Visit note: regional medical and parcel courier

The customer carries medicines and small parcels between clinics, pharmacies and depots, and wants a parcel delivery multicopter for its own fleet. It flies by itself and reports over the mobile network. Expect about 100 craft a year. Price matters in the middle range: reliability counts for more than the last saving, but a series this small can't carry expensive tooling.

What they need:
- Carry their standard carton, 336 x 132 x 200 mm and up to 3 kg. The carton can't change.
- Take-off mass with the carton: 14.5 kg.
- Fly from pads that leave 1.45 m of width and length, under shelters that leave 0.7 m of height for parking.
- Travel in a van on a floor space of 1.2 x 0.8 m. One person gets it ready, and nothing that carries lift may be taken off for transport.
- Hover for 10 minutes with the full carton and still have a fifth of the charge left. Their chargers are for 44.4 V packs.
- Change the pack at the pad without tools.
- If one motor or propeller fails, land under control with the carton aboard.
- If control is lost altogether, come down at no more than 6.5 m/s. This must work even when the main supply is dead, and must not go off while staff handle the craft.
- Hold the carton without power, and release it on command with nobody present. Most pads are paved; a few are mown grass.
- Take touchdowns at 0.5 m/s, light rain, dew, and air up to 40 °C.

The craft will fly over people, so they asked twice about the failure cases. They also want worn or broken parts to be replaceable in their own workshop.

# The design

**1. What has to be lifted**

My piece-by-piece estimate is 13.9 kg empty and 16.9 kg with the carton, so hover takes 16.9 × 9.81 = 166 N. The other load cases are:
- Full thrust: 75 N at each corner, 300 N in all, or 1.8 times the weight.
- Touchdown at 0.5 m/s, taken as stopped evenly over 1.8 mm of give in pads and feet: 1.5 kg × (0.5²/0.0036 + 9.81) ≈ 120 N on each end of the carton.
- Battery at 5 g: 4.3 × 5 × 9.81 ≈ 210 N.
- Canopy opening: 700 N, all on one bridle leg.

**2. Eight rotors on four arms**

Four single rotors fit the pad, but losing one means a crash. Eight rotors in a flat ring must shrink to 425 mm or less to stay within 1.45 m. Their 1.13 m² of disc would save at most 7% of the induced power over my 0.99 m², but needs eight arms to fold.

I put two 560 mm propellers back to back on each arm. The motor axes stand 365 mm from both middle planes, so the width is 2 × 365 + 560 = 1,290 mm.

- Hover: each pair carries 41 N. The ideal power is 41.4 × √(41.4/(2 × 1.225 × 0.246)) ≈ 343 W. With about half the electrical power reaching the air, four pairs draw 2.8 kW, or 63 A at 44.4 V.
- Torque: at an estimated 3,500 rpm each motor gives about 0.7 N m, against 0.8 rated.
- One motor lost: its partner needs twice the power to carry that corner, and so about 0.7 × 2^(2/3) = 1.1 N m. This is above its rating but below its 1.3 N m peak, so it serves for a landing only.
- Full thrust needs about the whole 1.3 N m. All these torques need a thrust stand.

**3. Arms that swing level between two decks**

An arm folded downward would put its inner propeller through the carton if turned level, or through the floor if turned upright, even on the taller feet of section 10: 347 mm axis height + 67 mm − 316 mm to the motor − 280 mm of blade = −182 mm. The arms therefore swing rearward between two 3 mm G10 decks, 30 mm apart. The rear pair folds by 60° first, then the front pair by 120°.

- Tube: filament-wound GRP, 25 x 22 mm. At the knuckle's edge the stress is 75 N × 309 mm / 614 mm³ = 38 MPa.
- Knuckle: milled 7075, turning on a 6 mm pin. One M5 screw locks it and alone sets the spread position.
- Lock sleeve: drawn for folding, a loose lock screw would come off the craft. It has to drop 40.7 mm to clear the knuckle; the floor of a printed sleeve, bonded under the lower deck, stops it at 41.5 mm, with its tip still in the deck. A long 3 mm key reaches it through the floor.
- Folded arm: a disc spring presses the decks on friction washers, so the arm doesn't flap.

**4. Letting go of the carton with 28 mm of ground clearance**

Two doors under a 132 mm carton would hang 66 mm down. Just to clear the floor they would use up 66 − 28 = 38 mm of the 67 mm that the feet can still grow (section 10), which grass and stones need. Instead, a 60 mm wide ledge reaches 19 mm under each end and swings outward, passing 3 mm above the floor.

A servo directly on the ledge's pivot would have to hold 120 N × 35 mm = 4.2 N m, against a 2 N m peak. So a 12 mm crank and a link pass 5° over dead centre onto a stop, and the load itself keeps the catch shut. To open under the resting carton, the link's 47 N acts at 1.4 mm: 0.07 N m, against 0.67 rated.

Both servos share one command. The carton has 5.6 mm of end play, so it can tilt a little without wedging if one lags slightly. It hangs in the middle, so delivery hardly shifts the balance.

**5. A canopy that doesn't need the aircraft**

An 8.5 m² canopy lowers 16.9 kg at √(2 × 166/(1.225 × 8.5)) ≈ 5.6 m/s, for a drag coefficient of 1. A canister in the middle of the upper deck would take the autopilot's place, so it stands in the nose. Its mouth, at 453 mm, is above the upper propeller hubs at 420 mm.

A spring of 190 N throws the canopy out and can be cocked again in the workshop. A steel sear holds the piston. Dry, it needs 190 N × 2 faces × 0.33 × 16 mm = 2 N m, against the servo's 3.2 N m peak.

The trigger board has its own 7.4 V pack and stops the motors first. It arms only after a 5 m climb that begins with the motors running, and a safety pin locks the sear on the ground. Two bridle anchors, 163 mm ahead of and behind the middle, each pull on both decks. I estimate 115 MPa in the decks, to be confirmed by a pull test.

**6. Battery, balance and mass**

The 16 Ah pack gives 0.8 × 16/63 h = 12 minutes. It lies above the bay, 50 mm aft: 4.3 kg × 50 mm balances the 0.9 kg launcher at 252 mm. It slides in from the tail, because a top hatch would lie under the bridle and hood. Two thumb screws hold its door.

Reaching 14.5 kg by battery alone would leave a 1.9 kg pack and under 7 minutes of hover. I keep the endurance, which leaves the mass 2.4 kg over. Glass fibre in decks, bulkheads and arms costs about 0.25 kg over carbon of the same thickness. I chose it for price, but with the mass missed this stays open: the buyer must say whether carbon is worth its price.

**7. Wiring, weather and heading**

- Each tube carries a 12 AWG pair and a signal cable, with slack between the decks for folding.
- The battery's 200 A anti-spark plug stands outside the tail and is the main switch.
- Autopilot, computer, radio and modem sit under the hood, behind a splash wall.
- The satellite and compass puck stands on a mast, 248 mm above the upper deck, with a clear sky and away from the heavy currents.

**8. Making 100 a year**

- Plates: routed, with rounded inside corners. G10 for decks and bulkheads; phenolic laminate for trays, feet, motor plates and braces.
- Tubes: sawn and drilled. Mast and canister are phenolic laminate; the canister's mouth is also chamfered and notched.
- Shell: 1.45 mm ASA, vacuum formed over simple tools and trimmed. The hood has 3° of draft.
- Holders, ledges with their levers, collar, tail block, lid, lock sleeves and battery fittings: printed ASA. Injection moulds wouldn't pay back.
- Knuckles, anchors, clamps and posts: machined aluminium. Flat links and straps are laser cut, then drilled.
- Piston, canister base and box guides: machined acetal.
- Hinge, catch, link and safety pins: turned stainless steel. The sear is laser cut from stainless sheet, and the foot pads are moulded EPDM.
- Bought: motors, propellers, controllers, servos, switches, battery, avionics, canopy and connectors.

**9. Assembly and service**

1. Join the bulkheads with four rails; add feet, guides, cross bars, tray and braces.
2. Fit the lower deck with its posts, anchors and power board.
3. Set side walls, collar and tail block; close with the upper deck.
4. Build each arm aside, then pin and lock it; bond the sleeve over its lock screw's head.
5. Cock the launcher on the bench with the piston clamped; clamp it in the collar and add canopy and lid.
6. Build both catch units aside and bolt them on.
7. Wire and test without propellers.
8. Fit shell and mast, lay the bridle, then fit propellers and battery.

Arms, catch units and shell panels come off with screws.

**10. Check against the brief**

- Flying by itself and reporting over the mobile network: autopilot, computer and modem are in the model; to be shown by flight trials.
- Carton 336 x 132 x 200 mm, 3 kg: size met, in a free space of 341.6 x 137 x 203 mm; for the 3 kg, see holding below.
- Take-off mass 14.5 kg: missed, 16.9 kg. The buyer must say whether this may fly; if not, pack and frame must both get lighter.
- Pad 1.45 m, height 0.7 m: met in size, 1.29 m and 0.63 m. This leaves 80 mm on each side for landing error, and less if the craft lands turned; landing trials must show that it keeps within that, or the pads must be wider.
- Van space 1.2 x 0.8 m: met, about 1.06 x 0.71 m with each propeller turned to its stowed angle. Nothing that carries lift taken off: met, as each arm's lock screw, which shares its load, is drawn with a key but stays in its sleeve. Made ready by one person: not shown; lifting 13.9 kg out of the van and locking four arms from below must be tried by one person alone.
- Hover 10 minutes with a fifth left: 12 minutes calculated; to be tested.
- 44.4 V pack, changed without tools: met.
- Landing with one motor out: to be tested.
- Descent at 6.5 m/s or less, with the main supply dead: 5.6 m/s calculated, 5.9 m/s in air at 40 °C; to be tested. There is no protection until the craft has climbed 5 m, and close to the ground the canopy hasn't the height to open. A fall from 5 m ends at √(2 × 9.81 × 5) = 9.9 m/s, a miss: below the opening height, to be found by drop tests, the craft must stay over ground closed to people, wider than the pad by as far as it can drift in a fall.
- Safe handling: met with the safety pin in; with it out, to be tested. A 5 m climb alone would arm a craft that is carried up, even with its battery unplugged, and after a landing nobody may be there to put the pin back. So the trigger board arms only if the power board reports running motors as the climb begins. It disarms once they have been reported stopped for 10 s and the height has stayed within 1 m. Motors that stop in flight don't pass for a landing: even under the canopy the craft sinks 5.6 × 10 = 56 m in that time. Without a report the board allows no take-off, but an armed one stays armed. It is also still armed for the first 10 s after a landing. Staff therefore leave the craft alone until its propellers have stood for 10 s, and put the pin in before they lift it or pull the battery's plug. They draw the pin only when the craft has stood still for 20 s with the plug in: 10 s for the power board to start reporting, and 10 s to disarm.
- Holding without power: the linkage does it, 5° past dead centre on its stop. That the printed ledges and their levers bear 120 N at 40 °C, also after many landings, isn't shown: their stress must be worked out and a load test passed.
- Release: met on hard, flat pads; with 3 mm under the ledges, a stone or a raised joint there can block them. Missed when landed on grass, which can block the ledges; there it must let go from a low hover. Taller feet must cure both: 700 − 633 = 67 mm is free above the puck, and trials on grass must set the height within it, as the carton then drops further.
- Touchdown at 0.5 m/s: to be tested.
- Rain, dew and 40 °C: to be tested. The motors are unsealed, the carton's underside is bare, and the power board runs hot at full current. That board needs thicker copper, sized by a heat test at 40 °C.
- Workshop repair: met, by bolted units; bonded pieces, such as an arm's tube and knuckle, are changed together. Only the lock sleeve is cut off its deck, to change a worn lock screw, and a new one bonded on.
- Middle price: not costed.

**11. Open points**

- Section 10's taller feet, thicker copper and, if the buyer asks for it, lower mass are not in the model below yet, and all hold up its release.
- Low flight and the power board also hold up any flight near people, as do the tests of arming, of the ledges, of the canopy and of landing with one motor out.

design.py (build123d, millimetres) builds the pieces and their assembly, and ends with product, the parts list, where each made piece names the folder of its shop programs. Its other words: bodies: what moves as one, the first standing still; joins: how the copies of a body hold; joints: a tree, each at 0 in the pose drawn; stops: copies that meet at the end of a range; loops: pins that close a linkage; followers: pushed along until they touch; springs: their two ends; cables: drawn only; order: each copy with the way it comes from, and how far; show: about six seconds of the product at work; slings: cloth or cord fast to two bodies; carries: the load of its use; yearly: how many are made in a year; spec: the ratings, loads, sizes and flows of such a product; drives: what moves each axis; tools: tool points with their payload; balances: it walks, flies, swims or balances. Part 1 of 4:

FILE: design.py
"""Coaxial parcel delivery multicopter: eight rotors on four folding arms, an open parcel bay and a parachute."""
import functools
import math
from collections import defaultdict
from contextlib import contextmanager

from build123d import *

# The nose points to -y, so the craft's left is +x. Lengths toward the ends are given as distances from the middle.

# ---- Materials and holes
FRAME_PLATE, FRAME_TUBE = "G10 laminate", "filament-wound GRP"
CARBON = "phenolic laminate"
NYLON = "ASA"
PLATE = 3  # decks, bulkheads, trays and motor plates
CLEAR = {2: 2.4, 3: 3.4, 4: 4.5, 5: 5.3, 6: 6.6}
PITCH = {2: 0.4, 3: 0.5, 4: 0.7, 5: 0.8, 6: 1.0}
INSERT_D, INSERT_L = 4, 6  # M3 heat-set insert
PILOT = {2.2: 1.8, 2.9: 2.3}  # thread-forming screws in plastic
EDGE = 0.4  # lead-ins
PRINT_PLAY = 0.3  # on each side of what slips into a printed piece

# ---- Arms
MOTOR_X = 365  # each motor axis from both middle planes
MOTOR_R = MOTOR_X * math.sqrt(2)
ARM_Z = 347
DECK_GAP = 30
LOWER_Z, UPPER_Z = ARM_Z - DECK_GAP / 2 - PLATE, ARM_Z + DECK_GAP / 2  # the decks' undersides
GAP_Z, TOP_Z = LOWER_Z + PLATE, UPPER_Z + PLATE  # their upper faces
HINGE_R, EAR = 200, 19  # hinge pin and lock screw: along the arm, and to each side of it
TUBE_D, TUBE_BORE, BOND = 25, 22, 0.2
KNUCKLE_H, KNUCKLE_EAR_R, KNUCKLE_BACK, KNUCKLE_FILLET = 29.8, 7, 31, 3.2
KNUCKLE_WEB, KNUCKLE_WINDOW, BAND_R = 15.5, 9, 4  # closed flank, open flank, inner band
CROSS_PIN_D, CROSS_PIN_L = 4, 30
LUG_L, LUG_W = 15, 8
SADDLE_U, SADDLE_W, SADDLE_Z = (8, 52), 12, (11.8, 14.2)  # along the arm, across it, and above the tube's axis
POST_D, POST_TAP = 7, 6.5
STOP_PLAY = 0.4  # the lock screw places the spread arm; the post stands this far off its flank
STOP_POST = (-15, KNUCKLE_WEB + POST_D / 2 + STOP_PLAY)  # in the knuckle's coordinates
OVERSPREAD = round(math.degrees(math.atan2(STOP_PLAY, -STOP_POST[0])), 1)
FOLD = {"front": 120, "rear": 60}  # all four arms trail behind when folded
PIN_D, PIN_PLAY, PIN_HEAD, PIN_THREAD = 6, 0.04, (11, 2.5), 10
HINGE_BUSH, CATCH_BUSH = (6, 8, 10), (4, 5.5, 4)  # bore, outside, length
DRIVER_SLOT = (1.5, 1.2)
FRICTION_WASHER, WASHER_SEAT = (14, 6.2, 1), (15, 0.9)  # outside, bore, thickness; its recess in the knuckle
HINGE_WASHER, DISC_SPRING, DISC_SPRING_FREE, DISC_SPRING_SET = (15, 5.3, 1), (12.5, 6.2, 0.7), 1, 0.2  # DIN 2093 A
LOCK_L, LOCK_WASHER, LOCK_STRAP, LOCK_NUT = 45, (11, 5.3, 1.2), (14, 2), (6.4, 8.7, 2)  # screw, DIN 6796 washer, nut's strap, and clinch nut
LOCK_DRAW, LOCK_SLEEVE = 41.2, (16, 12, 45.4, 2, 5)  # how far the screw is drawn to free the knuckle; its sleeve's outside, bore, depth, floor and hole for the key
# name, end, azimuth, and the blade angles of the upper and the lower propeller
ARMS = [("front left", "front", -45, 86, 126), ("front right", "front", -135, 96, 38),
        ("rear left", "rear", 45, 91, 95), ("rear right", "rear", 135, 53, 60)]

# ---- Motor pods
CLAMP_U, CLAMP_T, CLAMP_W, CLAMP_H, CLAMP_SLIT, CLAMP_BOLT_V = 34, 8, 54, 22, 1, 17
POD_L, POD_PIN_Z = 2 * CLAMP_U + CLAMP_T + 2, 20  # a pin through each inner clamp keeps the pod upright
TUBE_L = round(MOTOR_R - HINGE_R + KNUCKLE_BACK + POD_L / 2)
MOTOR_D, MOTOR_BASE_D, MOTOR_BASE_H, MOTOR_BELL_H, MOTOR_SEAT = 70, 67, 7, 38, 40
MOTOR_PCD, MOTOR_TAP, STATOR_D, SHAFT_D, MOTOR_TEETH, MOTOR_POLES = 30, 6.5, 62, 8, 24, 28
MOTOR_BEARING, MOTOR_BEARING_Z = (8, 19, 6), (4, 21)
PHASE_V, PHASE_PITCH, PHASE_Z = 21.5, 5, 17  # the three motor leads
PROP_D, HUB_D, HUB_H, PROP_PILOT, PROP_SCREWS = 560, 26, 8, 4, 12
COVER_D, COVER_T = 20, 2
# radius, chord, thickness, pitch angle, and how far the section's middle trails
BLADE = [(9.5, 17, 6, 0, 0), (24, 22, 6, 10, 0), (42, 33, 5, 21, 2), (66, 47, 4, 21, 5), (95, 51, 3.5, 16, 6), (140, 45, 3, 11, 4),
         (190, 36, 2.4, 8, 2), (235, 27, 1.9, 6.5, 1), (265, 19, 1.5, 6, 2), (PROP_D / 2, 10, 1.2, 6, 4)]
AEROFOIL = [(0.5, 0), (0.4, 0.42), (0.15, 0.66), (-0.2, 0.5), (-0.44, 0.16), (-0.5, 0), (-0.44, -0.1), (-0.2, -0.2), (0.15, -0.33), (0.4, -0.3)]
ESC_L, ESC_H, ESC_FLANGE, ESC_T, ESC_SCREW_Z, ESC_TAP = 58, 34, 2, 12, 13, 4.8
ESC_CAN_V, ESC_BLOCK, SPLICE_L = CLAMP_W / 2 + 6.5, (52, 10, 18), 12

# ---- Centre frame and bay
DECK_X, DECK_Y, DECK_NOSE_X, DECK_EAR_W, DECK_EAR_TIP, DECK_EAR_ROOT = 106.5, 203, 76, 52, 8, 60
BOX = (132, 336, 200)
BOX_Z = 28
BAY_Y, BULKHEAD_X, BULKHEAD_Z = 173, 80.5, 27  # the bulkheads' inner faces, half width and lower edge
FACE_Y = BAY_Y + PLATE  # their outer faces
BAY_WINDOW = (58, 66, 152)  # half width, from, to
BAR, BAR_UP_X, BAR_END_X = 10, (-56, -16, 16, 56), 68  # the inner screws take the canopy's pull into the bar
BAR_Y, BAR_Z = FACE_Y + BAR / 2, LOWER_Z - BAR / 2
BAR_SCREWS = [(x, s * BAR_Y) for s in (-1, 1) for x in BAR_UP_X]
TRAY_Z, TRAY_Y, TRAY_WINDOWS = BOX_Z + BOX[2] + 3, (-128, 172), (104, [(-98, 32), (-20, 56), (50, 60), (126, 68)])
RAIL, RAIL_X, RAIL_Z, RAIL_TAP = 12, 75, 33, 10.5
RAIL_POCKET, RAIL_POCKETS = (9, 10.5), [(16, 113), (127, 157)]  # width and depth; from and to, each side of the middle
RAIL_PIN, RAIL_PIN_AT, RAIL_PIN_OUT = (2, 10), (-4, 2.5), 2.5  # keeps each end from turning
RAIL_SCREWS, RAIL_SCREW_Z = (-120, 0, 120), 35
TRAY_RAIL_Z, TRAY_X = TRAY_Z - RAIL / 2, RAIL_X + RAIL / 2  # two more rails, laid on their sides, carry the tray
TRAY_SCREWS = [(s * (RAIL_X + RAIL_SCREW_Z - RAIL_Z), y) for s in (-1, 1) for y in RAIL_SCREWS]
BAR_L, BRACE_W, BRACE_Y, BRACE_TAP = 2 * TRAY_X, 9, 10, 8  # four braces from the tray's rails up to the bars' ends
BRACE_L = math.dist((BRACE_Y, TRAY_RAIL_Z), (BAR_Y, BAR_Z))
FOOT_T, FOOT_BOLTS = 4, (80, 122)
DOWEL, FOOT_DOWELS = (4, 8), (50, 110)  # they take a landing's shear
FOOT_OUTLINE = [(69, 29), (115, 3), (177, 3), (177, 22), (89, 66), (88, 131), (69, 131)]
FOOT_WINDOW = [(87, 31), (118, 11), (168, 11), (168, 15.5), (87, 56)]
PAD_X, PAD_L, PAD_W, PAD_H, PAD_MOUTH = 145, 41, 10, 13, 2.6
GUIDE_X, GUIDE_L, GUIDE_T, GUIDE_WEB, GUIDE_PLAY = 52, 120, 10, 2.2, 2.5  # the web stands proud of the bulkhead's nuts and screws
BATTERY, BATTERY_Y = (132, 210, 80), 50  # aft of the middle, to balance the parachute
FENCE, FENCE_Y, FENCE_PLAY, FENCE_FOOT = (3.5, 170, 10), 60, 1, 2.4  # beside the battery
SHOE, SHOE_Y, SHOE_PLAY, SHOE_FOOT = 3, (-32, 85), 0.5, (10, 2)  # above it
GATE_W, GATE_ARM, GATE_SCREW_Z, GATE_NOSE, GATE_SINK = 12, 9.5, (219, BAR_Z), (252, 296), 2  # behind it
GATE_RIM = 2  # round the sinks for its screws' collars
GATE_BLOCK, GATE_BLOCK_SCREW_X, THUMB_SCREW = 30, 10, (60, 8, 16, 9.5)  # the screw's length, collar, head and height
BUFFER, BUFFER_SQUEEZE = (10, 3), 0.6
END_STOP, END_STOP_SCREW_X = (80, 12, 36), 30
END_STOP_Y = BATTERY_Y - BATTERY[1] / 2 - END_STOP[1] / 2
LOOM_X, LOOM_Y, LOOM_Z = 70, 156, 180  # where the bay's leads pass deck and bulkhead
LOOM_HOLE, GROMMET_BORE, GROMMET_FLANGE, PLUG_HOLE = 14, 10, (17, 1.5), 9  # wide enough for the leads' plugs
SIDE_WALL, SIDE_POST, END_POST = (97, 60), (103, 38), (64, 193)
BLOCK_Y = 185  # inner face of collar and tail block

# ---- Shell
WALL, SEAM = 1.45, 0.3  # formed wall; half the gap of a seam
HULL_X, FLARE, SEAM_Z = 88, 25, ARM_Z
HULL_Y, FLARE_RUN, FLARE_Z = 148, 76, (296, 335)  # where the ends begin to round, and how the flare fades
HULL_ROWS = range(20, 357, 8)
NOSE_Y, NOSE_RAKE, NOSE_Z, NOSE_BROW = 302, 59, 37, (205, 236, 324)
TAIL_Y, TAIL_Z = 239, 48
DOOR_X, DOOR_Z, DOOR_R, DOOR_NOTCH = 70, 208, 8, (40, 305)  # the battery's door; its notch for the plug
SEAM_Y, SEAM_JOG, FOOT_NOTCH_Z = 154, (238, 265), 136
EAR_NOTCH = (62, 167, LOWER_Z - 1, TOP_Z + 2)  # from, to, bottom, top
WINDOW_TOP, WINDOW_W, WINDOW_FOOT_W, WINDOW_R = 165, 80, 93, 19
PANEL_Z, PANEL_CORNER, PANEL_TUCK, PANEL_FLARE = 31, 22, (44, 80), (302, 328)
RIBS, RIB_PITCH, RIB_FIRST, RIB_R, RIB_H = 13, 31, 382, 11, 2.5  # each rib lies on z = y + constant
RIB_Y, RIB_LOW, RIB_HIGH, RIB_FALL = 160, 94, 254, 0.24  # their field, whose upper edge falls toward the tail
VENT_Y, VENT_Z, VENT = 64, 279, (93, 16)
HOOD_TOP, HOOD_KNEE, HOOD_TAIL, HOOD_BENDS, HOOD_FRONT = 405, 158, (68, 241), (120, 80), 201
HOOD_SLOPE, HOOD_BLENDS = (44, 34), (10, 30)  # run and rise of the roof; its blends at the eaves and at the crown
HOOD_DRAFT = 3
SPLASH_Y, SPLASH_T, SPLASH_FOOT, SPLASH_SLOT = 186.4, 1.6, (146, 12, 2), (-34, 383, 3.2)
SPLASH_OUTLINE = [(93, TOP_Z), (93, 369.5), (90, 372.5), (55, 395.5), (45, 400.5), (30, 402.8)]  # follows the hood's inside
HOOD_LEAN = math.tan(math.radians(HOOD_DRAFT))
SHELL_SCREW_Z, SIDE_SCREW_Y, END_SCREW_Y, CHIN_SCREW = (ARM_Z - 8, ARM_Z + 8), (-54, -20, 20, 54), 193, (191, 55)
SEAL = (6, 3, 0.8)  # rubber washer under each shell screw
BOSS_D, BOSS_L, HOOD_SEAT = 9, 12, WALL + HOOD_LEAN * (SHELL_SCREW_Z[1] - SEAM_Z)

# ---- Parcel catches, drawn for the front one
CATCH_W, CATCH_PIVOT, CATCH_HUB_R, CATCH_TIP, CATCH_Z, CATCH_SWING = 60, (184, 42), 5.3, 149, 20, 89
LEVER_L, LEVER_DIP, CRANK_L, CRANK_W = 16, 40, 12, 8
SERVO_AXIS, SERVO_X = (192, 80), 4
LEVER_PIN = (CATCH_PIVOT[0] + LEVER_L * math.cos(math.radians(LEVER_DIP)), CATCH_PIVOT[1] - LEVER_L * math.sin(math.radians(LEVER_DIP)))
CRANK_PIN = (SERVO_AXIS[0], SERVO_AXIS[1] - CRANK_L)  # shut, the crank stands 5 degrees past its dead centre, and the load presses it on its stop
LINK_L, LINK_W, LINK_T, LINK_PLAY = math.dist(LEVER_PIN, CRANK_PIN), 8, 3, 0.15
LINK_PIN_D, LINK_PIN_HEAD, LINK_PIN_THREAD = 4, (7, 3.6), 4
CHEEK_X, HOLDER_X, HOLDER_Y, HOLDER_WALL = 36, 68, (206, 208.5, 232), 6
CHEEK_TOP, HOLDER_WEB, HOLDER_DECK, SERVO_SADDLE = 68, 3.5, 5, 8
HOLDER_BACK, CLINCH_HOLE, HOLDER_SCREWS = 4, 4.2, [(s * x, z) for s in (-1, 1) for x, z in ((58, 33.5), (41, 57.5))]
HOLDER_SEAT_D, HOLDER_GRIP = 8, 5.5  # raised seats keep those screws' tips out of the parcel's way
SENSOR, SENSOR_SCREW_X, SENSOR_ROOF = (62, 17, 16), 24, (38, 41)
SENSOR_Y = (HOLDER_Y[1] + HOLDER_Y[2]) / 2
CAMERA, CAMERA_Y, CAMERA_Z = 19, 222, 53
SERVO_COVER_X, SERVO_COVER_Y, SERVO_COVER_Z, SERVO_COVER_WALL = 33, 185, (65, 97), 1.8
# Standard servo: 40 x 20 case, 49.5 x 10 holes, 25-tooth spline
SERVO_L, SERVO_W, SERVO_EARS, SERVO_EAR_T, SERVO_UP, SERVO_DOWN, SERVO_NEAR = 40.4, 20, 54.5, 2.5, 10, 26.7, 10.1
SERVO_MID, SPLINE_D, HORN_LOW, HORN_TOP, DISC_SCREWS = SERVO_NEAR - SERVO_L / 2, 5.9, 12.1, 16.6, 7
SERVO_HOLES = [(SERVO_MID + x, y) for x in (-24.75, 24.75) for y in (-5, 5)]
LINK_X = SERVO_X - HORN_TOP  # the face of crank and lever that the link runs on
# Subminiature switch: 20 x 10 case, holes 9.5 apart
SWITCH, SWITCH_PITCH, SWITCH_FOOT, SWITCH_PRESSED, SWITCH_TRAVEL, SWITCH_PLUNGER = (19.8, 10.2, 6.4), 9.5, 2.9, 8.1, 1, -2.5
SWITCH_SET, SWITCH_NUTS = 1.4, (14, 4.5, 2)  # how far a catch's switch can be set in its slots; its nut strip
FEELER_PIVOT, FEELER_L, FEELER_DIP, FEELER_SWING = (-8, 8.3), 36, 6, (-4.5, 8)  # the lever of the switch that feels the box
SHELF_Z, SHELF_DEPTH, LEVER_X, CRANK_SWING = (51, 56), 8, -10.5, 150
SWITCH_X = LINK_X - LINK_PLAY - LINK_T / 2 + SWITCH_PLUNGER
LINK_LEAN = (LEVER_PIN[0] - CRANK_PIN[0]) / (CRANK_PIN[1] - LEVER_PIN[1])
SWITCH_Y = CRANK_PIN[0] + LINK_LEAN * (CRANK_PIN[1] - SHELF_Z[1] - SWITCH[2] / 2 - 1) - LINK_W / 2 - SWITCH_PRESSED - 0.05

# ---- Parachute, about its own axis
CAN_Y, CAN_D, CAN_BORE, CAN_Z, CAN_TOP = 252, 86, 83, 245, 453
CAN_LEAD, CAN_LEAD_ANGLE = 1.8, 15  # the mouth's lead-in for the lid's O-ring, after ISO 3601-2
SEAT_PLAY, BASE_PLAY = 0.5, 0.4  # of the canister in its collar, and of the base in the canister
COLLAR_Z, COLLAR_FRONT, COLLAR_MOUTH = 326, 303, 25
COLLAR_OUTLINE = [(86, BLOCK_Y), (82, DECK_Y), (72, 228), (66, 229), (50, 274), (28, COLLAR_FRONT)]
CAP_W, CAP_T, CAP_GAP, CAP_SCREWS, PEG_D = 54, 4, 0.6, (42, 18), 8
BASE_T, BASE_BOSS, BASE_SCREWS, SPRING_SEAT = 12, (16, 3.9), (90, 210, 330), 2
BASE_VENT, BASE_VENT_R, BASE_VENTS, BASE_PILOT = 12, 15.5, (0, 60, 120, 300), 12.5  # air follows the piston through these
SPRING_D, SPRING_WIRE, SPRING_COILS, SPRING_FREE, SPRING_FITTED = 52, 3.2, 9, 240, 53  # 190 N cocked, 45 N at the mouth
PISTON_D, PISTON_WALL, PISTON_CROWN, PISTON_SET = 82, 2.5, 4, 1
SPRING_SEAT_D, PISTON_SEAT, PISTON_SEAT_LEAD = SPRING_D + 3, 4, 1  # base and piston each centre an end of the spring; the depth of the piston's seat, and its lead-in
SPRING_Z = CAN_Z + BASE_T - SPRING_SEAT
CROWN_Z = SPRING_Z + SPRING_FITTED
PISTON_OUT = 5  # how far the piston's face passes the mouth before its tether is taut
PISTON_STROKE = CAN_TOP + PISTON_OUT - CROWN_Z - PISTON_CROWN
TETHER_D, TETHER_R, TETHER_ANGLE, TETHER_KNOT = 3, 15, 222, (6, 3.5)
STEM_D, STEM_NECK, STEM_HEAD, STEM_THREAD = 8, 5, 3, 12.5
SEAR_T, SEAR_R, SEAR_SWING, STANDOFF_L = 2, 16, 50, 20
STEM_GROOVE = SEAR_T + PISTON_SET + 0.5  # the sear shuts freely while the piston is pressed on its stop
SEAR_Z = CAN_Z - BASE_BOSS[1] - SEAR_T
SAFETY_R, SAFETY_ANGLE, SAFETY_HOLE, SAFETY_OUT = 28, 255, 5.2, 100  # the safety pin, from the sear's axis
SAFETY_D, SAFETY_L, SAFETY_HEAD, SAFETY_EYE = 5, 15.5, (8, 8), (3, 5)  # head and its eye: diameter and height
SAFETY_RING, SAFETY_SEAL, SAFETY_GROOVE = (22, 1.5), (3.5, 1), (1.3, 12)  # pull ring; the O-ring that holds the pin in; its groove's width and depth along the pin
LID_D, LID_T, LID_CROWN, LID_PLUG, LID_BORE = 88, 3, 8, 9, 73
LID_RING, RING_GROOVE, RING_Z = (78, 2.5), (2.15, 3.3), CAN_TOP - 4.5  # O-ring; its groove's depth from the bore, and width
BRIDLE_D, BRIDLE_NOTCH, SEAR_LEAD = 4, (5, 15), (-54, -219)
ANCHOR_Y, ANCHOR_D, ANCHOR_NECK, ANCHOR_TOP = 163, 12, 10, 420  # one anchor each side of the centre of mass
ANCHOR_EYE, ANCHOR_EYE_Z, ANCHOR_TAP, ANCHOR_WASHER = 5, 413.5, 13, (18, 6.4, 1.6)

# ---- Mast and avionics
MAST, MAST_D, MAST_BORE, MAST_Z = (-57, -90), 10, 8, (385, 593)
SOCKET_FLANGE, SOCKET_D, SOCKET_H, SOCKET_PCD, SOCKET_SET_Z = (32, 6), 19, 52, 24, 47
MAST_FOOT_D, MAST_FOOT_CAP, MAST_FOOT_PLAY, MAST_MITRE = 15, 2, 0.06, -25
MAST_JACK, MAST_PLUG = (10, 18), (6, 8, 10)  # outside and length; the plug's nose, its length, and the plug's body
PUCK_PEG = (3, 2, 9)  # diameter, length, and how far ahead of the axis
ADAPTER_Z, ADAPTER_SLEEVE, ADAPTER_DISC = 583, (14, 22), (30, 8)
PUCK_Z, PUCK_D, PUCK_H = ADAPTER_Z + ADAPTER_SLEEVE[1] + ADAPTER_DISC[1], 67, 20
BOARD, BOARD_Y, BOARD_HOLES, BOARD_POST = (100, 110, 2), 0, (90, 50), 10  # power board
BOARD_Z, ARM_PLUG_Y, ARM_PLUG = GAP_Z + BOARD_POST, 42, (30, 16, 8)
BOARD_SOCKETS = {"autopilot": (43, -11), "motors": (43, 8), "servos": (-43, 14.5), "backup": (-35, 12), "computer": (-43, 1), "cut-off": (-43, -13.5), "arming": (0, -49)}
BATTERY_PADS = (9, 47, 4.8)  # x, y and hole; plus on the left, minus on the right
ARM_PINS = (8, 3.6, 3.4)  # an XT60's two power pins: inboard, to each side, and hole
TRIGGER_SOCKETS = {"sear": (0, -15), "cut-off": (11, 15.5), "cell": (-6, 15)}
TRIGGER, TRIGGER_AT, TRIGGER_HOLES = (58, 40, 1.6), (-46, -162), (50, 32)
CELL, CELL_AT, CELL_STRAP, STRAP_T, STRAP_SLOT = (45, 24, 11), (-48, -124), 10, 1.2, 4.4
PILOT_TRAY, DAMPERS, DAMPER, DAMPER_STUD, AUTOPILOT = (70, 100), (54, 84), (8, 8), 8, (44, 70, 22)
# cased modules on the upper deck: size, place, and the distance of their two screws
MODULES = {"Computer": ((60, 88, 20), (20, -107), 70), "Radio": ((34, 60, 14), (-45, 125), 44), "Modem": ((44, 70, 14), (35, 125), 54)}
DECK_WINDOWS = [((0, 70), (80, 20)), ((62, 0), (48, 96)), ((-62, 0), (48, 96)), ((0, 0), (50, 68)), ((-36, 178), (32, 22)), ((36, 178), (32, 22))]
BEACON, BEACON_AT, BEACON_SCREWS, BEACON_BUTTON = (16, 36, 48), (122, -94), 20, (8, 14)
WHIP_AT, ARMING_AT = (144, -117), (121, 94)
AERIAL_AT, AERIAL_BASE, AERIAL_OFF, AERIAL_L = (42, 195), (14, 10), 25, 100  # inside the tail
INLET, INLET_AT, INLET_EARS, INLET_PINS, PLUG_L = (36, 22, 16), (34, 338), 46, 14, 30  # battery socket and plug

LOW = (Align.CENTER, Align.CENTER, Align.MIN)
HIGH = (Align.CENTER, Align.CENTER, Align.MAX)
CUT = Mode.SUBTRACT


def pairs(x, y):
    return [(a * x, b * y) for a in (-1, 1) for b in (-1, 1)]


def two(pitch):
    return [(0, -pitch / 2), (0, pitch / 2)]


def facing(point, way):
    """A place at the point whose z axis looks that way."""
    return Plane(origin=point, z_dir=way).location


def at_height(z, points, turn=Rot(0, 0, 0)):
    return [Pos(x, y, z) * turn for x, y in points]


def polar(radius, angle):
    return radius * math.cos(math.radians(angle)), radius * math.sin(math.radians(angle))


def block(x, y, z, mode=Mode.ADD):
    """A box between the given limits, in the builder that is open."""
    with Locations((sum(x) / 2, sum(y) / 2, sum(z) / 2)):
        Box(abs(x[1] - x[0]), abs(y[1] - y[0]), abs(z[1] - z[0]), mode=mode)


def turned(*points):
    """A solid of revolution about z from (radius, z) points."""
    with BuildPart() as part:
        with BuildSketch(Plane.XZ):
            Polygon(*points, align=None)
        revolve(axis=Axis.Z)
    return part.part


@functools.cache
def tapped_hole(d, depth):
    """A blind thread that runs down from z = 0, with its drilled run-out."""
    core, end = (d - PITCH[d]) / 2, depth + 3 * PITCH[d]
    return turned((0, 0), (d / 2, 0), (d / 2, -depth), (core, -depth), (core, -end), (0, -end - 0.6 * core))


def ring(outside, bore, length):
    with BuildPart() as part:
        Cylinder(outside / 2, length, align=LOW)
        Hole(bore / 2)
    return part.part


def inside_corners(sketch):
    """The corners that a cutter can't make sharp."""
    face = sketch.face()
    return [v for v in sketch.vertices() if sum(face.is_inside(Vector(v) + Vector(0.2, 0).rotate(Axis.Z, a)) for a in range(5, 360, 10)) > 20]


def arm_frame(azimuth, radius, flipped=False):
    """x runs outward along the arm; the right arms' knuckles lie the other way up."""
    return Pos(0, 0, ARM_Z) * Rot(0, 0, azimuth) * Pos(radius, 0, 0) * Rot(180 * flipped, 0, 0)


def on_ears(u, v):
    """A point of the knuckle's plan, at each of the four arms."""
    return [tuple((arm_frame(a, HINGE_R, abs(a) > 90) * Pos(u, v, 0)).position)[:2] for _, _, a, _, _ in ARMS]


POSTS = on_ears(*STOP_POST) + pairs(*SIDE_POST) + pairs(*END_POST)
BOARD_POSTS = [(x, BOARD_Y + y) for x, y in pairs(BOARD_HOLES[0] / 2, BOARD_HOLES[1] / 2)]
TRIGGER_POSTS = [(TRIGGER_AT[0] + x, TRIGGER_AT[1] + y) for x, y in pairs(TRIGGER_HOLES[0] / 2, TRIGGER_HOLES[1] / 2)]
DAMPER_PLACES = pairs(DAMPERS[0] / 2, DAMPERS[1] / 2)
BEACON_HOLES = [(BEACON_AT[0], BEACON_AT[1] + s * BEACON_SCREWS / 2) for s in (-1, 1)]
MODULE_HOLES = [(at[0], at[1] + s * pitch / 2) for _, at, pitch in MODULES.values() for s in (-1, 1)]
SOCKET_HOLES = [polar(SOCKET_PCD / 2, a) for a in (60, 180, 315)]  # uneven, so that the socket fits one way only
ANCHORS = [(0, -ANCHOR_Y), (0, ANCHOR_Y)]
MOTOR_HOLES = pairs(MOTOR_PCD / math.sqrt(8), MOTOR_PCD / math.sqrt(8))


# ---------------------------------------------------------------- Shell

def ease(value, start, end):
    f = min(max((value - start) / (end - start), 0), 1)
    return f * f * (3 - 2 * f)


def hull_section(z, end):
    """The inside of the nose or the tail at height z: half an oval, tucked in at the feet and flared under the decks."""
    half = HULL_X - WALL - 3.5 * (1 - ease(z, 115, 175)) - 20 * (1 - ease(z, -20, 85))
    if end == "front":
        way, tip, full, draft = -1, NOSE_Y - NOSE_RAKE * max((280 - z) / 260, 0) ** 1.6, 2.3 - 0.2 * ease(z, 150, 290), HOOD_LEAN / 2
    else:
        way, tip, full, draft = 1, TAIL_Y, 3.2, HOOD_LEAN
    points, rise = [], ease(z, *FLARE_Z)
    for k in range(33):
        c, s = math.cos(k * math.pi / 32), abs(math.sin(k * math.pi / 32))
        r = (abs(c) ** full + s ** full) ** (-1 / full)
        run = (tip - HULL_Y) * r * s
        flare = FLARE * rise * (1 - ease(run, 0, FLARE_RUN * (0.4 + 0.6 * rise)))
        points.append(((half - draft * run) * r * c + math.copysign(flare, c), way * (HULL_Y + run), z))
    return Wire([Edge.make_spline(points, parameters=list(range(33))), Edge.make_line(points[-1], points[0])])


@functools.cache
def hull_room(end):
    """The room inside the nose or the tail, which is also the shape of its forming tool."""
    return Solid.make_loft([hull_section(z, end) for z in HULL_ROWS])


def hull_face(end):
    return max((f for f in hull_room(end).faces() if f.geom_type == GeomType.BSPLINE), key=lambda f: f.area)


@functools.cache
def hull_seats(end, y, z):
    """Where a screw meets the inside of the nose or the tail, on both sides; z looks outward."""
    point, _ = max(hull_face(end).find_intersection_points(Axis((0, y if end == "rear" else -y, z), (1, 0, 0))), key=lambda hit: hit[0].X)
    way = hull_face(end).normal_at(point)
    way *= math.copysign(1, way.X)
    return [facing((s * point.X, point.Y, point.Z), (s * way.X, way.Y, way.Z)) for s in (1, -1)]


def hood_seats(end):
    """The same for the hood, whose skirt is straight there."""
    slant, s = Vector(HOOD_TAIL[0] - HULL_X - FLARE, HOOD_TAIL[1] - HOOD_KNEE).normalized(), 1 if end == "rear" else -1
    point = Vector(HULL_X + FLARE, HOOD_KNEE) + Vector(-slant.Y, slant.X) * HOOD_SEAT
    point += slant * ((END_SCREW_Y - point.Y) / slant.Y)
    return [facing((side * point.X, s * point.Y, SHELL_SCREW_Z[1]), (side * slant.Y, -s * slant.X, HOOD_LEAN)) for side in (1, -1)]


def end_outline(end):
    """The nose or the tail from the side, as (distance from the middle, z): it clears the feet, the panels and the arm roots."""
    top, far = SEAM_Z - SEAM, NOSE_Y + 20
    edge = [(FACE_Y + FOOT_T + SEAM, FOOT_NOTCH_Z), (FACE_Y + SEAM, FOOT_NOTCH_Z + 12), (FACE_Y + SEAM, SEAM_JOG[0]), (SEAM_Y + SEAM, SEAM_JOG[1]),
            (SEAM_Y + SEAM, EAR_NOTCH[2]), (EAR_NOTCH[1], EAR_NOTCH[2]), (EAR_NOTCH[1] + 4, top)]
    low = NOSE_Z if end == "front" else TAIL_Z
    brow = [(NOSE_BROW[0], top), NOSE_BROW[1:], (far, NOSE_BROW[2])] if end == "front" else [(far, top)]
    with BuildSketch() as outline:
        Polygon(*reversed([(far, low), (edge[0][0], low), *edge, *brow]), align=None)
        fillet([v for v in outline.vertices() if min(math.dist((v.X, v.Y), p) for p in (edge[0], edge[2], edge[5], NOSE_BROW[1:])) < 0.01], 7.5)
    return outline.sketch


def nose_window():
    """The window from the front, as (x, z)."""
    with BuildSketch() as window:
        Polygon((WINDOW_FOOT_W / 2, NOSE_Z - 10), (WINDOW_W / 2, WINDOW_TOP), (-WINDOW_W / 2, WINDOW_TOP), (-WINDOW_FOOT_W / 2, NOSE_Z - 10), align=None)
        fillet(window.vertices().group_by(Axis.Y)[-1], WINDOW_R)
    return window.sketch


def end_screws(end):
    return [*hull_seats(end, END_SCREW_Y, SHELL_SCREW_Z[0]), *hull_seats(end, *CHIN_SCREW)]


def door_opening(inset=0):
    """The battery's opening from behind, as (x, z)."""
    with BuildSketch() as opening:
        with Locations((0, DOOR_Z + inset)):
            RectangleRounded(2 * (DOOR_X - inset), SEAM_Z, DOOR_R - inset, align=(Align.CENTER, Align.MIN))
    return opening.sketch


def door_outline():
    with BuildSketch() as outline:
        add(door_opening(SEAM))
        with Locations((INLET_AT[0], DOOR_NOTCH[1])):
            RectangleRounded(DOOR_NOTCH[0], SEAM_Z, 5, align=(Align.CENTER, Align.MIN), mode=CUT)
    return outline.sketch


@functools.cache
def end_skin(end):
    side = Plane(origin=(0, 0, 0), x_dir=(0, 1, 0), z_dir=(1, 0, 0)) if end == "rear" else Plane(origin=(0, 0, 0), x_dir=(0, -1, 0), z_dir=(-1, 0, 0))
    face = hull_face(end)
    with BuildPart() as skin:
        thicken(face, math.copysign(WALL, face.normal_at().dot(face.center() - hull_room(end).center())))
        extrude(side * end_outline(end), 2 * HULL_X, both=True, mode=Mode.INTERSECT)
    return skin.part


def end_cover(end):
    with BuildPart() as cover:
        add(end_skin(end))
        if end == "front":
            extrude(Plane.XZ.offset(END_SCREW_Y) * nose_window(), NOSE_Y, dir=(0, -1, 0), mode=CUT)
        else:
            extrude(Plane.XZ.offset(-END_SCREW_Y) * door_opening(), TAIL_Y, dir=(0, 1, 0), mode=CUT)
        with Locations(*end_screws(end)):
            Cylinder(CLEAR[3] / 2, 8, mode=CUT)
    return cover.part


def make_nose():
    return end_cover("front")


def make_tail_cover():
    return end_cover("rear")


DOOR_SEATS = [facing((0, TAIL_Y, z), (0, 1, 0)) for z in GATE_SCREW_Z]


def make_battery_door():
    with BuildPart() as door:
        add(end_skin("rear"))
        extrude(Plane.XZ.offset(-END_SCREW_Y) * door_outline(), TAIL_Y, dir=(0, 1, 0), mode=Mode.INTERSECT)
        with Locations(*DOOR_SEATS):
            Cylinder((THUMB_SCREW[1] + 1) / 2, 8, mode=CUT)
    return door.part


def rib_lines():
    """Both ends of each rib, as (y, z)."""
    for k in range(RIBS):
        c = RIB_FIRST - k * RIB_PITCH
        low, high = max(-RIB_Y, RIB_LOW - c), min(RIB_Y - 6, RIB_HIGH - c, (RIB_HIGH - c) / (1 + RIB_FALL))
        yield (low, low + c), (high, high + c)


def panel_body(wall):
    """All that lies inside the left panel's inner face (wall 0, the forming tool) or its outer face."""
    low, flat, wide = RAIL_X + RAIL / 2, HULL_X - WALL, HULL_X + FLARE - WALL
    corners = [(low, PANEL_TUCK[0]), (flat, PANEL_TUCK[1]), (flat, PANEL_FLARE[0]), (wide, PANEL_FLARE[1])]
    with BuildPart() as part:
        with BuildSketch(Plane.XZ) as profile:
            Polygon((low - 6, PANEL_Z - 10), (low, PANEL_Z - 10), *corners, (wide, SEAM_Z + 10), (low - 6, SEAM_Z + 10), align=None)
            for corner, radius in zip(corners, (30, 60, 45, 10)):
                fillet(profile.vertices().sort_by_distance(corner)[0], radius)
            if wall:
                offset(amount=wall)
        extrude(amount=FACE_Y + 10, both=True)
        beads = []
        for low_end, high_end in rib_lines():
            with BuildPart(mode=Mode.PRIVATE) as bead:
                with BuildSketch():
                    SlotCenterToCenter(math.dist(low_end, high_end), 2 * (RIB_R + wall))
                    split(bisect_by=Plane.XZ)
                revolve(axis=Axis.X, revolution_arc=180)
            middle = (flat + RIB_H - RIB_R, (low_end[0] + high_end[0]) / 2, (low_end[1] + high_end[1]) / 2)
            beads.append(Plane(origin=middle, x_dir=(0, 1, 1), z_dir=(math.copysign(1, bead.part.center().Z), 0, 0)) * bead.part)
        add(beads)
    return part.part


def panel_outline():
    """The left panel from the side, as (y, z), with its two vents."""
    half = [(FACE_Y - SEAM, PANEL_Z), (FACE_Y - SEAM, SEAM_JOG[0] - SEAM), (SEAM_Y - SEAM, SEAM_JOG[1] - SEAM), (SEAM_Y - SEAM, EAR_NOTCH[2]),
            (EAR_NOTCH[0], EAR_NOTCH[2]), (EAR_NOTCH[0], SEAM_Z - SEAM)]
    with BuildSketch() as outline:
        Polygon(*half, *[(-y, z) for y, z in reversed(half)], align=None)
        for k, radius in ((0, PANEL_CORNER), (1, 7.5), (2, 7.5), (4, 4.5)):
            fillet([v for v in outline.vertices() if math.dist((abs(v.X), v.Y), half[k]) < 0.01], radius)
        with Locations((-VENT_Y, VENT_Z), (VENT_Y, VENT_Z)):
            RectangleRounded(*VENT, 4.5, mode=CUT)
    return outline.sketch


PANEL_HOLES = [(y, RAIL_SCREW_Z) for y in RAIL_SCREWS] + [(y, SHELL_SCREW_Z[0]) for y in SIDE_SCREW_Y]


@functools.cache
def make_left_panel():
    with BuildPart() as panel:
        add(panel_body(WALL))
        add(panel_body(0), mode=CUT)
        extrude(Plane.YZ.offset(RAIL_X + RAIL / 2 - 1) * panel_outline(), 2 * FLARE, dir=(1, 0, 0), mode=Mode.INTERSECT)
        with BuildSketch(Plane.YZ):
            with Locations(*PANEL_HOLES):
                Circle(CLEAR[3] / 2)
        extrude(amount=2 * HULL_X, mode=CUT)
    return panel.part


def make_right_panel():
    with BuildPart() as panel:
        add(mirror(make_left_panel(), Plane.YZ, mode=Mode.PRIVATE))
    return panel.part


def hood_body(inset):
    """The dome inside the hood's outer face (inset 0) or its inner face (the forming tool)."""
    half = [(HOOD_TAIL[0], -HOOD_TAIL[1]), (HULL_X + FLARE, -HOOD_KNEE), (HULL_X + FLARE, HOOD_KNEE), HOOD_TAIL]
    with BuildPart() as dome:
        with BuildSketch(Plane.XY.offset(SEAM_Z - 6)) as plan:
            Polygon(*half, *[(-x, -y) for x, y in half], align=None)
            for corner, radius in zip((half[2], half[3]), HOOD_BENDS):
                fillet([v for v in plan.vertices() if math.dist((abs(v.X), abs(v.Y)), corner) < 0.01], radius)
            offset(amount=6 * HOOD_LEAN - inset)
        run, rise = HOOD_SLOPE
        eaves = HOOD_TOP - rise - inset * math.tan(math.atan2(run, rise) / 2)  # keeps the wall even on the slope
        extrude(amount=eaves - SEAM_Z + 6, taper=HOOD_DRAFT)
        extrude(dome.faces().sort_by(Axis.Z)[-1], HOOD_TOP - inset - eaves, taper=math.degrees(math.atan2(run, rise)))
        fillet(dome.edges().filter_by(Plane.XY).group_by(Axis.Z)[-2], HOOD_BLENDS[0] - inset)
        fillet(dome.edges().group_by(Axis.Z)[-1], HOOD_BLENDS[1] - inset)
    return dome.part


def hood_outline():
    """The hood from the side, as (y, z): open toward the parachute, and notched over the arm roots."""
    with BuildSketch() as outline:
        with Locations((-HOOD_FRONT, SEAM_Z + SEAM)):
            Rectangle(2 * NOSE_Y, HOOD_TOP, align=(Align.MIN, Align.MIN))
        with Locations(*[(s * (EAR_NOTCH[0] + EAR_NOTCH[1]) / 2, EAR_NOTCH[3] - DECK_GAP) for s in (-1, 1)]):
            RectangleRounded(EAR_NOTCH[1] - EAR_NOTCH[0], 2 * DECK_GAP, 4.5, mode=CUT)
    return outline.sketch


HOOD_SIDE_SEATS = [facing((s * (HULL_X + FLARE - HOOD_SEAT), y, SHELL_SCREW_Z[1]), (s, 0, HOOD_LEAN)) for s in (1, -1) for y in SIDE_SCREW_Y]


def make_hood():
    with BuildPart() as hood:
        add(hood_body(0))
        add(hood_body(WALL), mode=CUT)
        extrude(Plane.YZ * hood_outline(), 2 * HULL_X, both=True, mode=Mode.INTERSECT)
        with Locations(*HOOD_SIDE_SEATS, *hood_seats("front"), *hood_seats("rear")):
            Cylinder(CLEAR[3] / 2, 8, mode=CUT)
        with Locations((*MAST, HOOD_TOP)):
            Cylinder(SOCKET_D / 2 + 0.5, DECK_GAP, mode=CUT)
        with Locations(*at_height(HOOD_TOP, ANCHORS)):  # for the bridle's anchors
            Cylinder(LOOM_HOLE / 2, DECK_GAP, mode=CUT)
    return hood.part


def make_splash_wall():
    """Shuts the hood's mouth against driven rain."""
    with BuildPart() as wall:
        with BuildSketch(Plane.XZ.offset(SPLASH_Y)):
            Polygon(*SPLASH_OUTLINE, *[(-x, z) for x, z in reversed(SPLASH_OUTLINE)], align=None)
        extrude(amount=SPLASH_T)
        block((-SPLASH_FOOT[0] / 2, SPLASH_FOOT[0] / 2), (-SPLASH_Y, -SPLASH_Y - SPLASH_FOOT[1]), (TOP_Z, TOP_Z + SPLASH_FOOT[2]))
        with Locations(*[(s * END_POST[0], -END_POST[1], TOP_Z) for s in (-1, 1)]):
            Cylinder(CLEAR[3] / 2, SPLASH_FOOT[2], align=LOW, mode=CUT)
        with Locations((SPLASH_SLOT[0], -SPLASH_Y, SPLASH_SLOT[1])):  # the sear servo's lead is laid in from above
            Box(SPLASH_SLOT[2], 4 * SPLASH_T, DECK_GAP, align=LOW, mode=CUT)
    return wall.part


# ---------------------------------------------------------------- Centre frame

def deck_outline():
    """Both decks: a long plate with four ears, each with its hinge pin, lock screw and posts."""
    tip = [Vector(HINGE_R + DECK_EAR_TIP, v).rotate(Axis.Z, 45) for v in (-DECK_EAR_W / 2, DECK_EAR_W / 2)]
    root = tip[1] - Vector(1, 1) * (tip[1].X - DECK_X)
    quarter = [(DECK_X, DECK_EAR_ROOT), (tip[0].X, tip[0].Y), (tip[1].X, tip[1].Y), (root.X, root.Y), (DECK_X - 8, EAR_NOTCH[1]), (DECK_NOSE_X, DECK_Y)]
    half = [(x, -y) for x, y in reversed(quarter)] + quarter
    with BuildSketch() as deck:
        Polygon(*half, *[(-x, -y) for x, y in half], align=None)
        fillet(deck.vertices(), 4)
        with Locations(*on_ears(0, EAR)):
            Circle(PIN_D / 2, mode=CUT)
        with Locations(*on_ears(0, -EAR)):
            Circle(CLEAR[5] / 2, mode=CUT)
        with Locations(*POSTS):
            Circle(CLEAR[3] / 2, mode=CUT)
    return deck.sketch


def make_lower_deck():
    with BuildPart() as deck:
        with BuildSketch():
            add(deck_outline())
            with Locations(*BAR_SCREWS, *BOARD_POSTS, *BEACON_HOLES):
                Circle(CLEAR[3] / 2, mode=CUT)
            with Locations(*ANCHORS):
                Circle(CLEAR[6] / 2, mode=CUT)
            with Locations(BEACON_AT):
                Circle(PLUG_HOLE / 2, mode=CUT)
            with Locations(ARMING_AT):
                Circle(8.2 / 2, mode=CUT)
            with Locations(*pairs(LOOM_X, LOOM_Y)):
                Circle(LOOM_HOLE / 2, mode=CUT)
            for az in ARMS:  # a slot in each ear
                with Locations(Rot(0, 0, az[2]) * Pos(HINGE_R - 17, 0)):
                    SlotOverall(22, 8, mode=CUT)
            for y, length in ((-108, 76), (116, 60)):  # windows that let the battery's heat up
                with Locations((0, y)):
                    RectangleRounded(100, length, 12, mode=CUT)
            with Locations((0, BOARD_Y)):
                RectangleRounded(66, 110, 12, mode=CUT)
        extrude(amount=PLATE)
    return deck.part


def make_upper_deck():
    with BuildPart() as deck:
        with BuildSketch():
            add(deck_outline())
            with Locations(*DAMPER_PLACES, *TRIGGER_POSTS, *MODULE_HOLES, *[(MAST[0] + x, MAST[1] + y) for x, y in SOCKET_HOLES]):
                Circle(CLEAR[3] / 2, mode=CUT)
            with Locations(MAST):
                Circle(MAST_BORE / 2 + 3, mode=CUT)
            with Locations(*ANCHORS):
                Circle(ANCHOR_NECK / 2 + 0.1, mode=CUT)
            with Locations(*[(CELL_AT[0], CELL_AT[1] + s * (CELL[1] + STRAP_SLOT) / 2) for s in (-1, 1)]):
                RectangleRounded(CELL_STRAP + 6, STRAP_SLOT, 2.1, mode=CUT)
            for size, at, pitch in MODULES.values():  # lightened under each module
                with Locations(at):
                    RectangleRounded(size[0] - 12, pitch - 14, 8, mode=CUT)
            for at, size in DECK_WINDOWS:
                with Locations(at):
                    RectangleRounded(*size, 8, mode=CUT)
        extrude(amount=PLATE)
    return deck.part


def make_deck_post():
    with BuildPart() as post:
        Cylinder(POST_D / 2, DECK_GAP, align=LOW)
        chamfer(post.edges().filter_by(GeomType.CIRCLE), EDGE)
        with Locations(Pos(0, 0, DECK_GAP), Rot(180, 0, 0)):
            add(tapped_hole(3, POST_TAP), mode=CUT)
    return post.part


def anchor_profile():
    r, neck = ANCHOR_D / 2, ANCHOR_NECK / 2
    return [(0, ANCHOR_TOP), (neck - 1.5, ANCHOR_TOP), (neck, ANCHOR_TOP - 1.5), (neck, UPPER_Z), (r, UPPER_Z), (r, GAP_Z + EDGE), (r - EDGE, GAP_Z), (0, GAP_Z)]


def make_bridle_anchor():
    """Pulls on both decks, and rises through the hood."""
    with BuildPart() as anchor:
        add(turned(*anchor_profile()))
        with Locations(facing((0, 0, GAP_Z), (0, 0, -1))):
            add(tapped_hole(6, ANCHOR_TAP), mode=CUT)
        with Locations(*[facing((s * ANCHOR_NECK / 2, 0, ANCHOR_EYE_Z), (s, 0, 0)) for s in (-1, 1)]):  # sunk at both ends, to spare the cord
            CounterSinkHole(ANCHOR_EYE / 2, ANCHOR_EYE / 2 + 1.5, ANCHOR_NECK, 90)
    return anchor.part


RAIL_PLACES = [Rot(0, 0, turn) * place for place in (Pos(RAIL_X, 0, RAIL_Z), Pos(RAIL_X, 0, TRAY_RAIL_Z) * Rot(0, 90, 0)) for turn in (180, 0)]
RAIL_PINS = [facing((RAIL_PIN_AT[0], s * BAY_Y, RAIL_PIN_AT[1]), (0, s, 0)) for s in (-1, 1)]


def make_bulkhead():
    """Drawn flat: x across the craft, y its height."""
    with BuildPart() as plate:
        with BuildSketch():
            with Locations((0, (BULKHEAD_Z + LOWER_Z) / 2)):
                RectangleRounded(2 * BULKHEAD_X, LOWER_Z - BULKHEAD_Z, 3)
            with Locations((0, BULKHEAD_Z - 1)):  # the catch's ledge passes under it
                RectangleRounded(CATCH_W + 8, 8, 2, mode=CUT)
            with Locations((0, (BAY_WINDOW[1] + BAY_WINDOW[2]) / 2)):
                RectangleRounded(2 * BAY_WINDOW[0], BAY_WINDOW[2] - BAY_WINDOW[1], 4, mode=CUT)
            with Locations((0, (TRAY_Z + LOWER_Z - BAR) / 2 - 1)):  # the battery passes through
                RectangleRounded(BATTERY[0] + 8, LOWER_Z - BAR - TRAY_Z + 2, 2, mode=CUT)
            with Locations((-LOOM_X, LOOM_Z), (LOOM_X, LOOM_Z)):
                Circle(LOOM_HOLE / 2, mode=CUT)
            for x, z in [(RAIL_X, z) for z in (RAIL_Z, *FOOT_BOLTS, TRAY_RAIL_Z)] + [(BAR_END_X, BAR_Z), (GATE_BLOCK_SCREW_X, GATE_SCREW_Z[0]), AERIAL_AT]:
                with Locations((-x, z), (x, z)):
                    Circle(CLEAR[3] / 2, mode=CUT)
            with Locations(*[(s * RAIL_X, z) for s in (-1, 1) for z in FOOT_DOWELS]):
                Circle(DOWEL[0] / 2, mode=CUT)
            with Locations(*[tuple((rail * RAIL_PINS[0]).position)[::2] for rail in RAIL_PLACES]):
                Circle((RAIL_PIN[0] + 0.2) / 2, mode=CUT)
            with Locations(*HOLDER_SCREWS):
                Circle(CLINCH_HOLE / 2, mode=CUT)
        extrude(amount=PLATE)
    return plate.part


BAR_ENDS = [facing((s * BAR_L / 2, 0, 0), (s, 0, 0)) for s in (-1, 1)]


def make_cross_bar():  # joins a bulkhead to the lower deck and the braces
    with BuildPart() as bar:
        Box(BAR_L, BAR, BAR)
        with Locations(*[Pos(x, 0, 0) for x in BAR_UP_X], *[Pos(s * BAR_END_X, 0, 0) * Rot(90, 0, 0) for s in (-1, 1)]):
            Cylinder(3 / 2, BAR, mode=CUT)
        Cylinder(4 / 2, BAR, rotation=(90, 0, 0), mode=CUT)  # for the battery door's upper screw
        with Locations(*BAR_ENDS):
            add(tapped_hole(3, BRACE_TAP), mode=CUT)
    return bar.part


def make_gate_block():  # takes the battery door's lower screw
    with BuildPart() as bar:
        Box(GATE_BLOCK, BAR, BAR)
        with Locations((-GATE_BLOCK_SCREW_X, 0, 0), (GATE_BLOCK_SCREW_X, 0, 0)):
            Cylinder(3 / 2, BAR, rotation=(90, 0, 0), mode=CUT)
        Cylinder(4 / 2, BAR, rotation=(90, 0, 0), mode=CUT)
    return bar.part


def make_brace():  # keeps the bay from swaying fore and aft
    with BuildPart() as brace:
        with BuildSketch():
            with Locations((BRACE_L / 2, 0)):
                SlotCenterToCenter(BRACE_L, BRACE_W)
            with Locations((0, 0), (BRACE_L, 0)):
                Circle(CLEAR[3] / 2, mode=CUT)
        extrude(amount=PLATE)
    return brace.part

def rail_pockets():
    with BuildSketch() as pockets:
        for start, end in RAIL_POCKETS:
            with Locations(*[(0, s * (start + end) / 2) for s in (-1, 1)]):
                SlotOverall(end - start, RAIL_POCKET[0], rotation=90)
    return pockets.sketch


def make_bay_rail():
    with BuildPart() as rail:
        Box(RAIL, 2 * BAY_Y, RAIL)
        extrude(Pos(0, 0, RAIL / 2) * rail_pockets(), RAIL_POCKET[1], dir=(0, 0, -1), mode=CUT)  # for lightness
        with Locations(*[facing((0, s * BAY_Y, 0), (0, s, 0)) for s in (-1, 1)]):
            add(tapped_hole(3, RAIL_TAP), mode=CUT)
        with Locations(*RAIL_PINS):
            Cylinder(RAIL_PIN[0] / 2, RAIL_PIN[1] - RAIL_PIN_OUT, align=HIGH, mode=CUT)
        with Locations(*[facing((0, y, RAIL_SCREW_Z - RAIL_Z), (1, 0, 0)) for y in RAIL_SCREWS]):
            Cylinder(3 / 2, RAIL, mode=CUT)
        with Locations((0, -BRACE_Y, RAIL / 2), (0, BRACE_Y, RAIL / 2)):
            add(tapped_hole(3, BRACE_TAP), mode=CUT)
    return rail.part


def make_foot():
    """Drawn flat: x across the craft, y its height."""
    with BuildPart() as foot:
        with BuildSketch() as outline:
            Polygon(*FOOT_OUTLINE, align=None)
            fillet(outline.vertices(), 4)
            with BuildSketch(mode=CUT) as window:
                Polygon(*FOOT_WINDOW, align=None)
                fillet(window.vertices(), 2.1)
            with Locations(*[(RAIL_X, z) for z in (RAIL_Z, *FOOT_BOLTS)]):
                Circle(CLEAR[3] / 2, mode=CUT)
            with Locations(*[(RAIL_X, z) for z in FOOT_DOWELS]):
                Circle(DOWEL[0] / 2, mode=CUT)
        extrude(amount=FOOT_T / 2, both=True)
    return foot.part


def make_foot_pad():
    """A rubber sleeve, slit along its top, that clips over the foot's lower bar."""
    low, high = FOOT_OUTLINE[1][1], FOOT_WINDOW[1][1]
    with BuildPart() as pad:
        with BuildSketch(Plane.YZ):
            RectangleRounded(PAD_W, PAD_H, 3.5, align=(Align.CENTER, Align.MIN))
        extrude(amount=PAD_L / 2, both=True)
        fillet(pad.edges().group_by(Axis.X)[0] + pad.edges().group_by(Axis.X)[-1], 1.2)
        block((-PAD_L, PAD_L), (-FOOT_T / 2, FOOT_T / 2), (low, high), CUT)
        block((-PAD_L, PAD_L), (-PAD_MOUTH / 2, PAD_MOUTH / 2), (high, PAD_H), CUT)
    return pad.part


GUIDE_RELIEFS = [(RAIL_X, s * (z - sum(FOOT_BOLTS) / 2)) for s in (-1, 1) for z in FOOT_DOWELS]


def make_box_guide():
    """A corner guide, the same either way up: x across the craft, y its height, z into the bay."""
    flank = BOX[0] / 2 + GUIDE_PLAY
    with BuildPart() as guide:
        block((GUIDE_X, BULKHEAD_X), (-GUIDE_L / 2, GUIDE_L / 2), (0, GUIDE_WEB))
        with BuildSketch():  # the flank opens at both ends, to lead the box in
            Polygon((BULKHEAD_X, -GUIDE_L / 2), (BULKHEAD_X, GUIDE_L / 2), (flank + 4, GUIDE_L / 2), (flank, GUIDE_L / 2 - 12), (flank, 12 - GUIDE_L / 2), (flank + 4, -GUIDE_L / 2), align=None)
        extrude(amount=GUIDE_T)
        with Locations(*[(RAIL_X, s * (FOOT_BOLTS[1] - FOOT_BOLTS[0]) / 2) for s in (-1, 1)]):
            Hole(CLEAR[3] / 2)
        with Locations(*GUIDE_RELIEFS):  # clear the dowels' ends
            Hole(CLEAR[4] / 2)
    return guide.part


BOX_SWITCH_Y = END_STOP_Y - END_STOP[1] / 2


def make_battery_tray():  # also the bay's roof
    with BuildPart() as tray:
        with BuildSketch():
            with Locations((0, sum(TRAY_Y) / 2)):
                RectangleRounded(2 * TRAY_X, TRAY_Y[1] - TRAY_Y[0], 3)
            for y, length in TRAY_WINDOWS[1]:
                with Locations((0, y)):
                    RectangleRounded(TRAY_WINDOWS[0], length, 8, mode=CUT)
            with Locations((-FEELER_PIVOT[0] - FEELER_L / 2, BOX_SWITCH_Y - SWITCH[2] / 2 - 0.5)):
                RectangleRounded(FEELER_L + 9, SWITCH[2] + 2, 2, mode=CUT)
            with Locations((-END_STOP_SCREW_X, END_STOP_Y), (END_STOP_SCREW_X, END_STOP_Y), *TRAY_SCREWS):
                Circle(CLEAR[3] / 2, mode=CUT)
        extrude(amount=PLATE)
    return tray.part


FEELER_TIP = (FEELER_PIVOT[0] + FEELER_L * math.cos(math.radians(FEELER_DIP)), FEELER_PIVOT[1] + FEELER_L * math.sin(math.radians(FEELER_DIP)))
BOX_SWITCH_Z = BOX_Z + BOX[2] + FEELER_TIP[1] + 1


def make_battery_stop():  # carries the switch that feels the box
    with BuildPart() as stop:
        with BuildSketch(Plane.XZ):
            Trapezoid(END_STOP[0], END_STOP[2], 70, align=(Align.CENTER, Align.MIN))
        extrude(amount=END_STOP[1] / 2, both=True)
        with Locations((-END_STOP_SCREW_X, 0), (END_STOP_SCREW_X, 0)):
            Cylinder(INSERT_D / 2, INSERT_L + 2, align=LOW, mode=CUT)
        with Locations(*[facing((s * SWITCH_PITCH / 2, -END_STOP[1] / 2, BOX_SWITCH_Z - TRAY_Z - PLATE), (0, -1, 0)) for s in (-1, 1)]):
            Cylinder(PILOT[2.2] / 2, 9, align=HIGH, mode=CUT)
    return stop.part


def make_battery_fence():
    """Leads the battery in and holds it sideways; the same at both ends."""
    inner, half = BATTERY[0] / 2 + FENCE_PLAY, FENCE[1] / 2
    face = [(inner + 3, half), (inner, half - 12), (inner, 12 - half), (inner + 3, -half)]
    with BuildPart() as fence:
        for back, height in (([(BULKHEAD_X, -half), (BULKHEAD_X, half)], FENCE_FOOT), ([(x + FENCE[0], y) for x, y in reversed(face)], FENCE[2])):
            with BuildSketch():
                Polygon(*face, *back, align=None)
            extrude(amount=height)
        with Locations(*[(x, y - FENCE_Y) for x, y in TRAY_SCREWS[-2:]]):
            Hole(CLEAR[3] / 2)
    return fence.part


def make_battery_shoe():
    """Hangs under the lower deck and keeps the battery down on its tray."""
    drop = LOWER_Z - TRAY_Z - PLATE - BATTERY[2] - SHOE_PLAY
    with BuildPart() as shoe:
        with BuildSketch(Plane.YZ):
            Polygon((SHOE_Y[0], 0), (SHOE_Y[0], -drop), (SHOE_Y[1] - 12, -drop), (SHOE_Y[1], 5 - drop), (SHOE_Y[1], 0), align=None)
        extrude(amount=SHOE / 2, both=True)
        with Locations(*two(BOARD_HOLES[1])):
            Box(SHOE_FOOT[0], 8, drop, align=HIGH, mode=CUT)
        block((-SHOE_FOOT[0] / 2, SHOE_FOOT[0] / 2), (SHOE_Y[0], SHOE_Y[1]), (-SHOE_FOOT[1], 0))
        with Locations(*two(BOARD_HOLES[1])):
            Hole(CLEAR[3] / 2)
    return shoe.part


GATE_ROOT_Y, GATE_NOSE_Y = BAR_Y + BAR / 2, BATTERY_Y + BATTERY[1] / 2 + BUFFER[1] - BUFFER_SQUEEZE


def make_battery_gate():
    """Carries the door. Its two screws draw it home on the frame, and its buffers press the battery on its stop."""
    (low, high), arm, root, spine = GATE_SCREW_Z, GATE_ARM / 2, GATE_ROOT_Y, GATE_ROOT_Y + 8
    sink = (THUMB_SCREW[1] + 1) / 2
    rim, heel = sink + GATE_RIM, TAIL_Y - GATE_SINK - GATE_RIM
    with BuildPart() as gate:
        with BuildSketch(Plane.YZ):
            Polygon((root, low - arm), (TAIL_Y - 8, low - arm), (heel, low - rim), (TAIL_Y, low - rim), (TAIL_Y, low + 18), (TAIL_Y - 2, low + 18), (TAIL_Y - 8, low + arm), (spine, low + arm),
                    (spine, high - arm), (TAIL_Y - 8, high - arm), (TAIL_Y - 2, high - 18), (TAIL_Y, high - 18), (TAIL_Y, high + rim), (heel, high + rim), (TAIL_Y - 8, high + arm),
                    (root, high + arm), (root, high - 8), (GATE_NOSE_Y, GATE_NOSE[1]), (GATE_NOSE_Y, GATE_NOSE[0]), (root, low + 13), align=None)
            Polygon((GATE_NOSE_Y + 6, GATE_NOSE[0] + 3), (root + 2, low + 19), (root + 2, high - 14), (GATE_NOSE_Y + 6, GATE_NOSE[1] - 3), align=None, mode=CUT)
        extrude(amount=GATE_W / 2, both=True)
        with Locations(*DOOR_SEATS):
            CounterBoreHole(CLEAR[4] / 2, sink, GATE_SINK)
    return gate.part
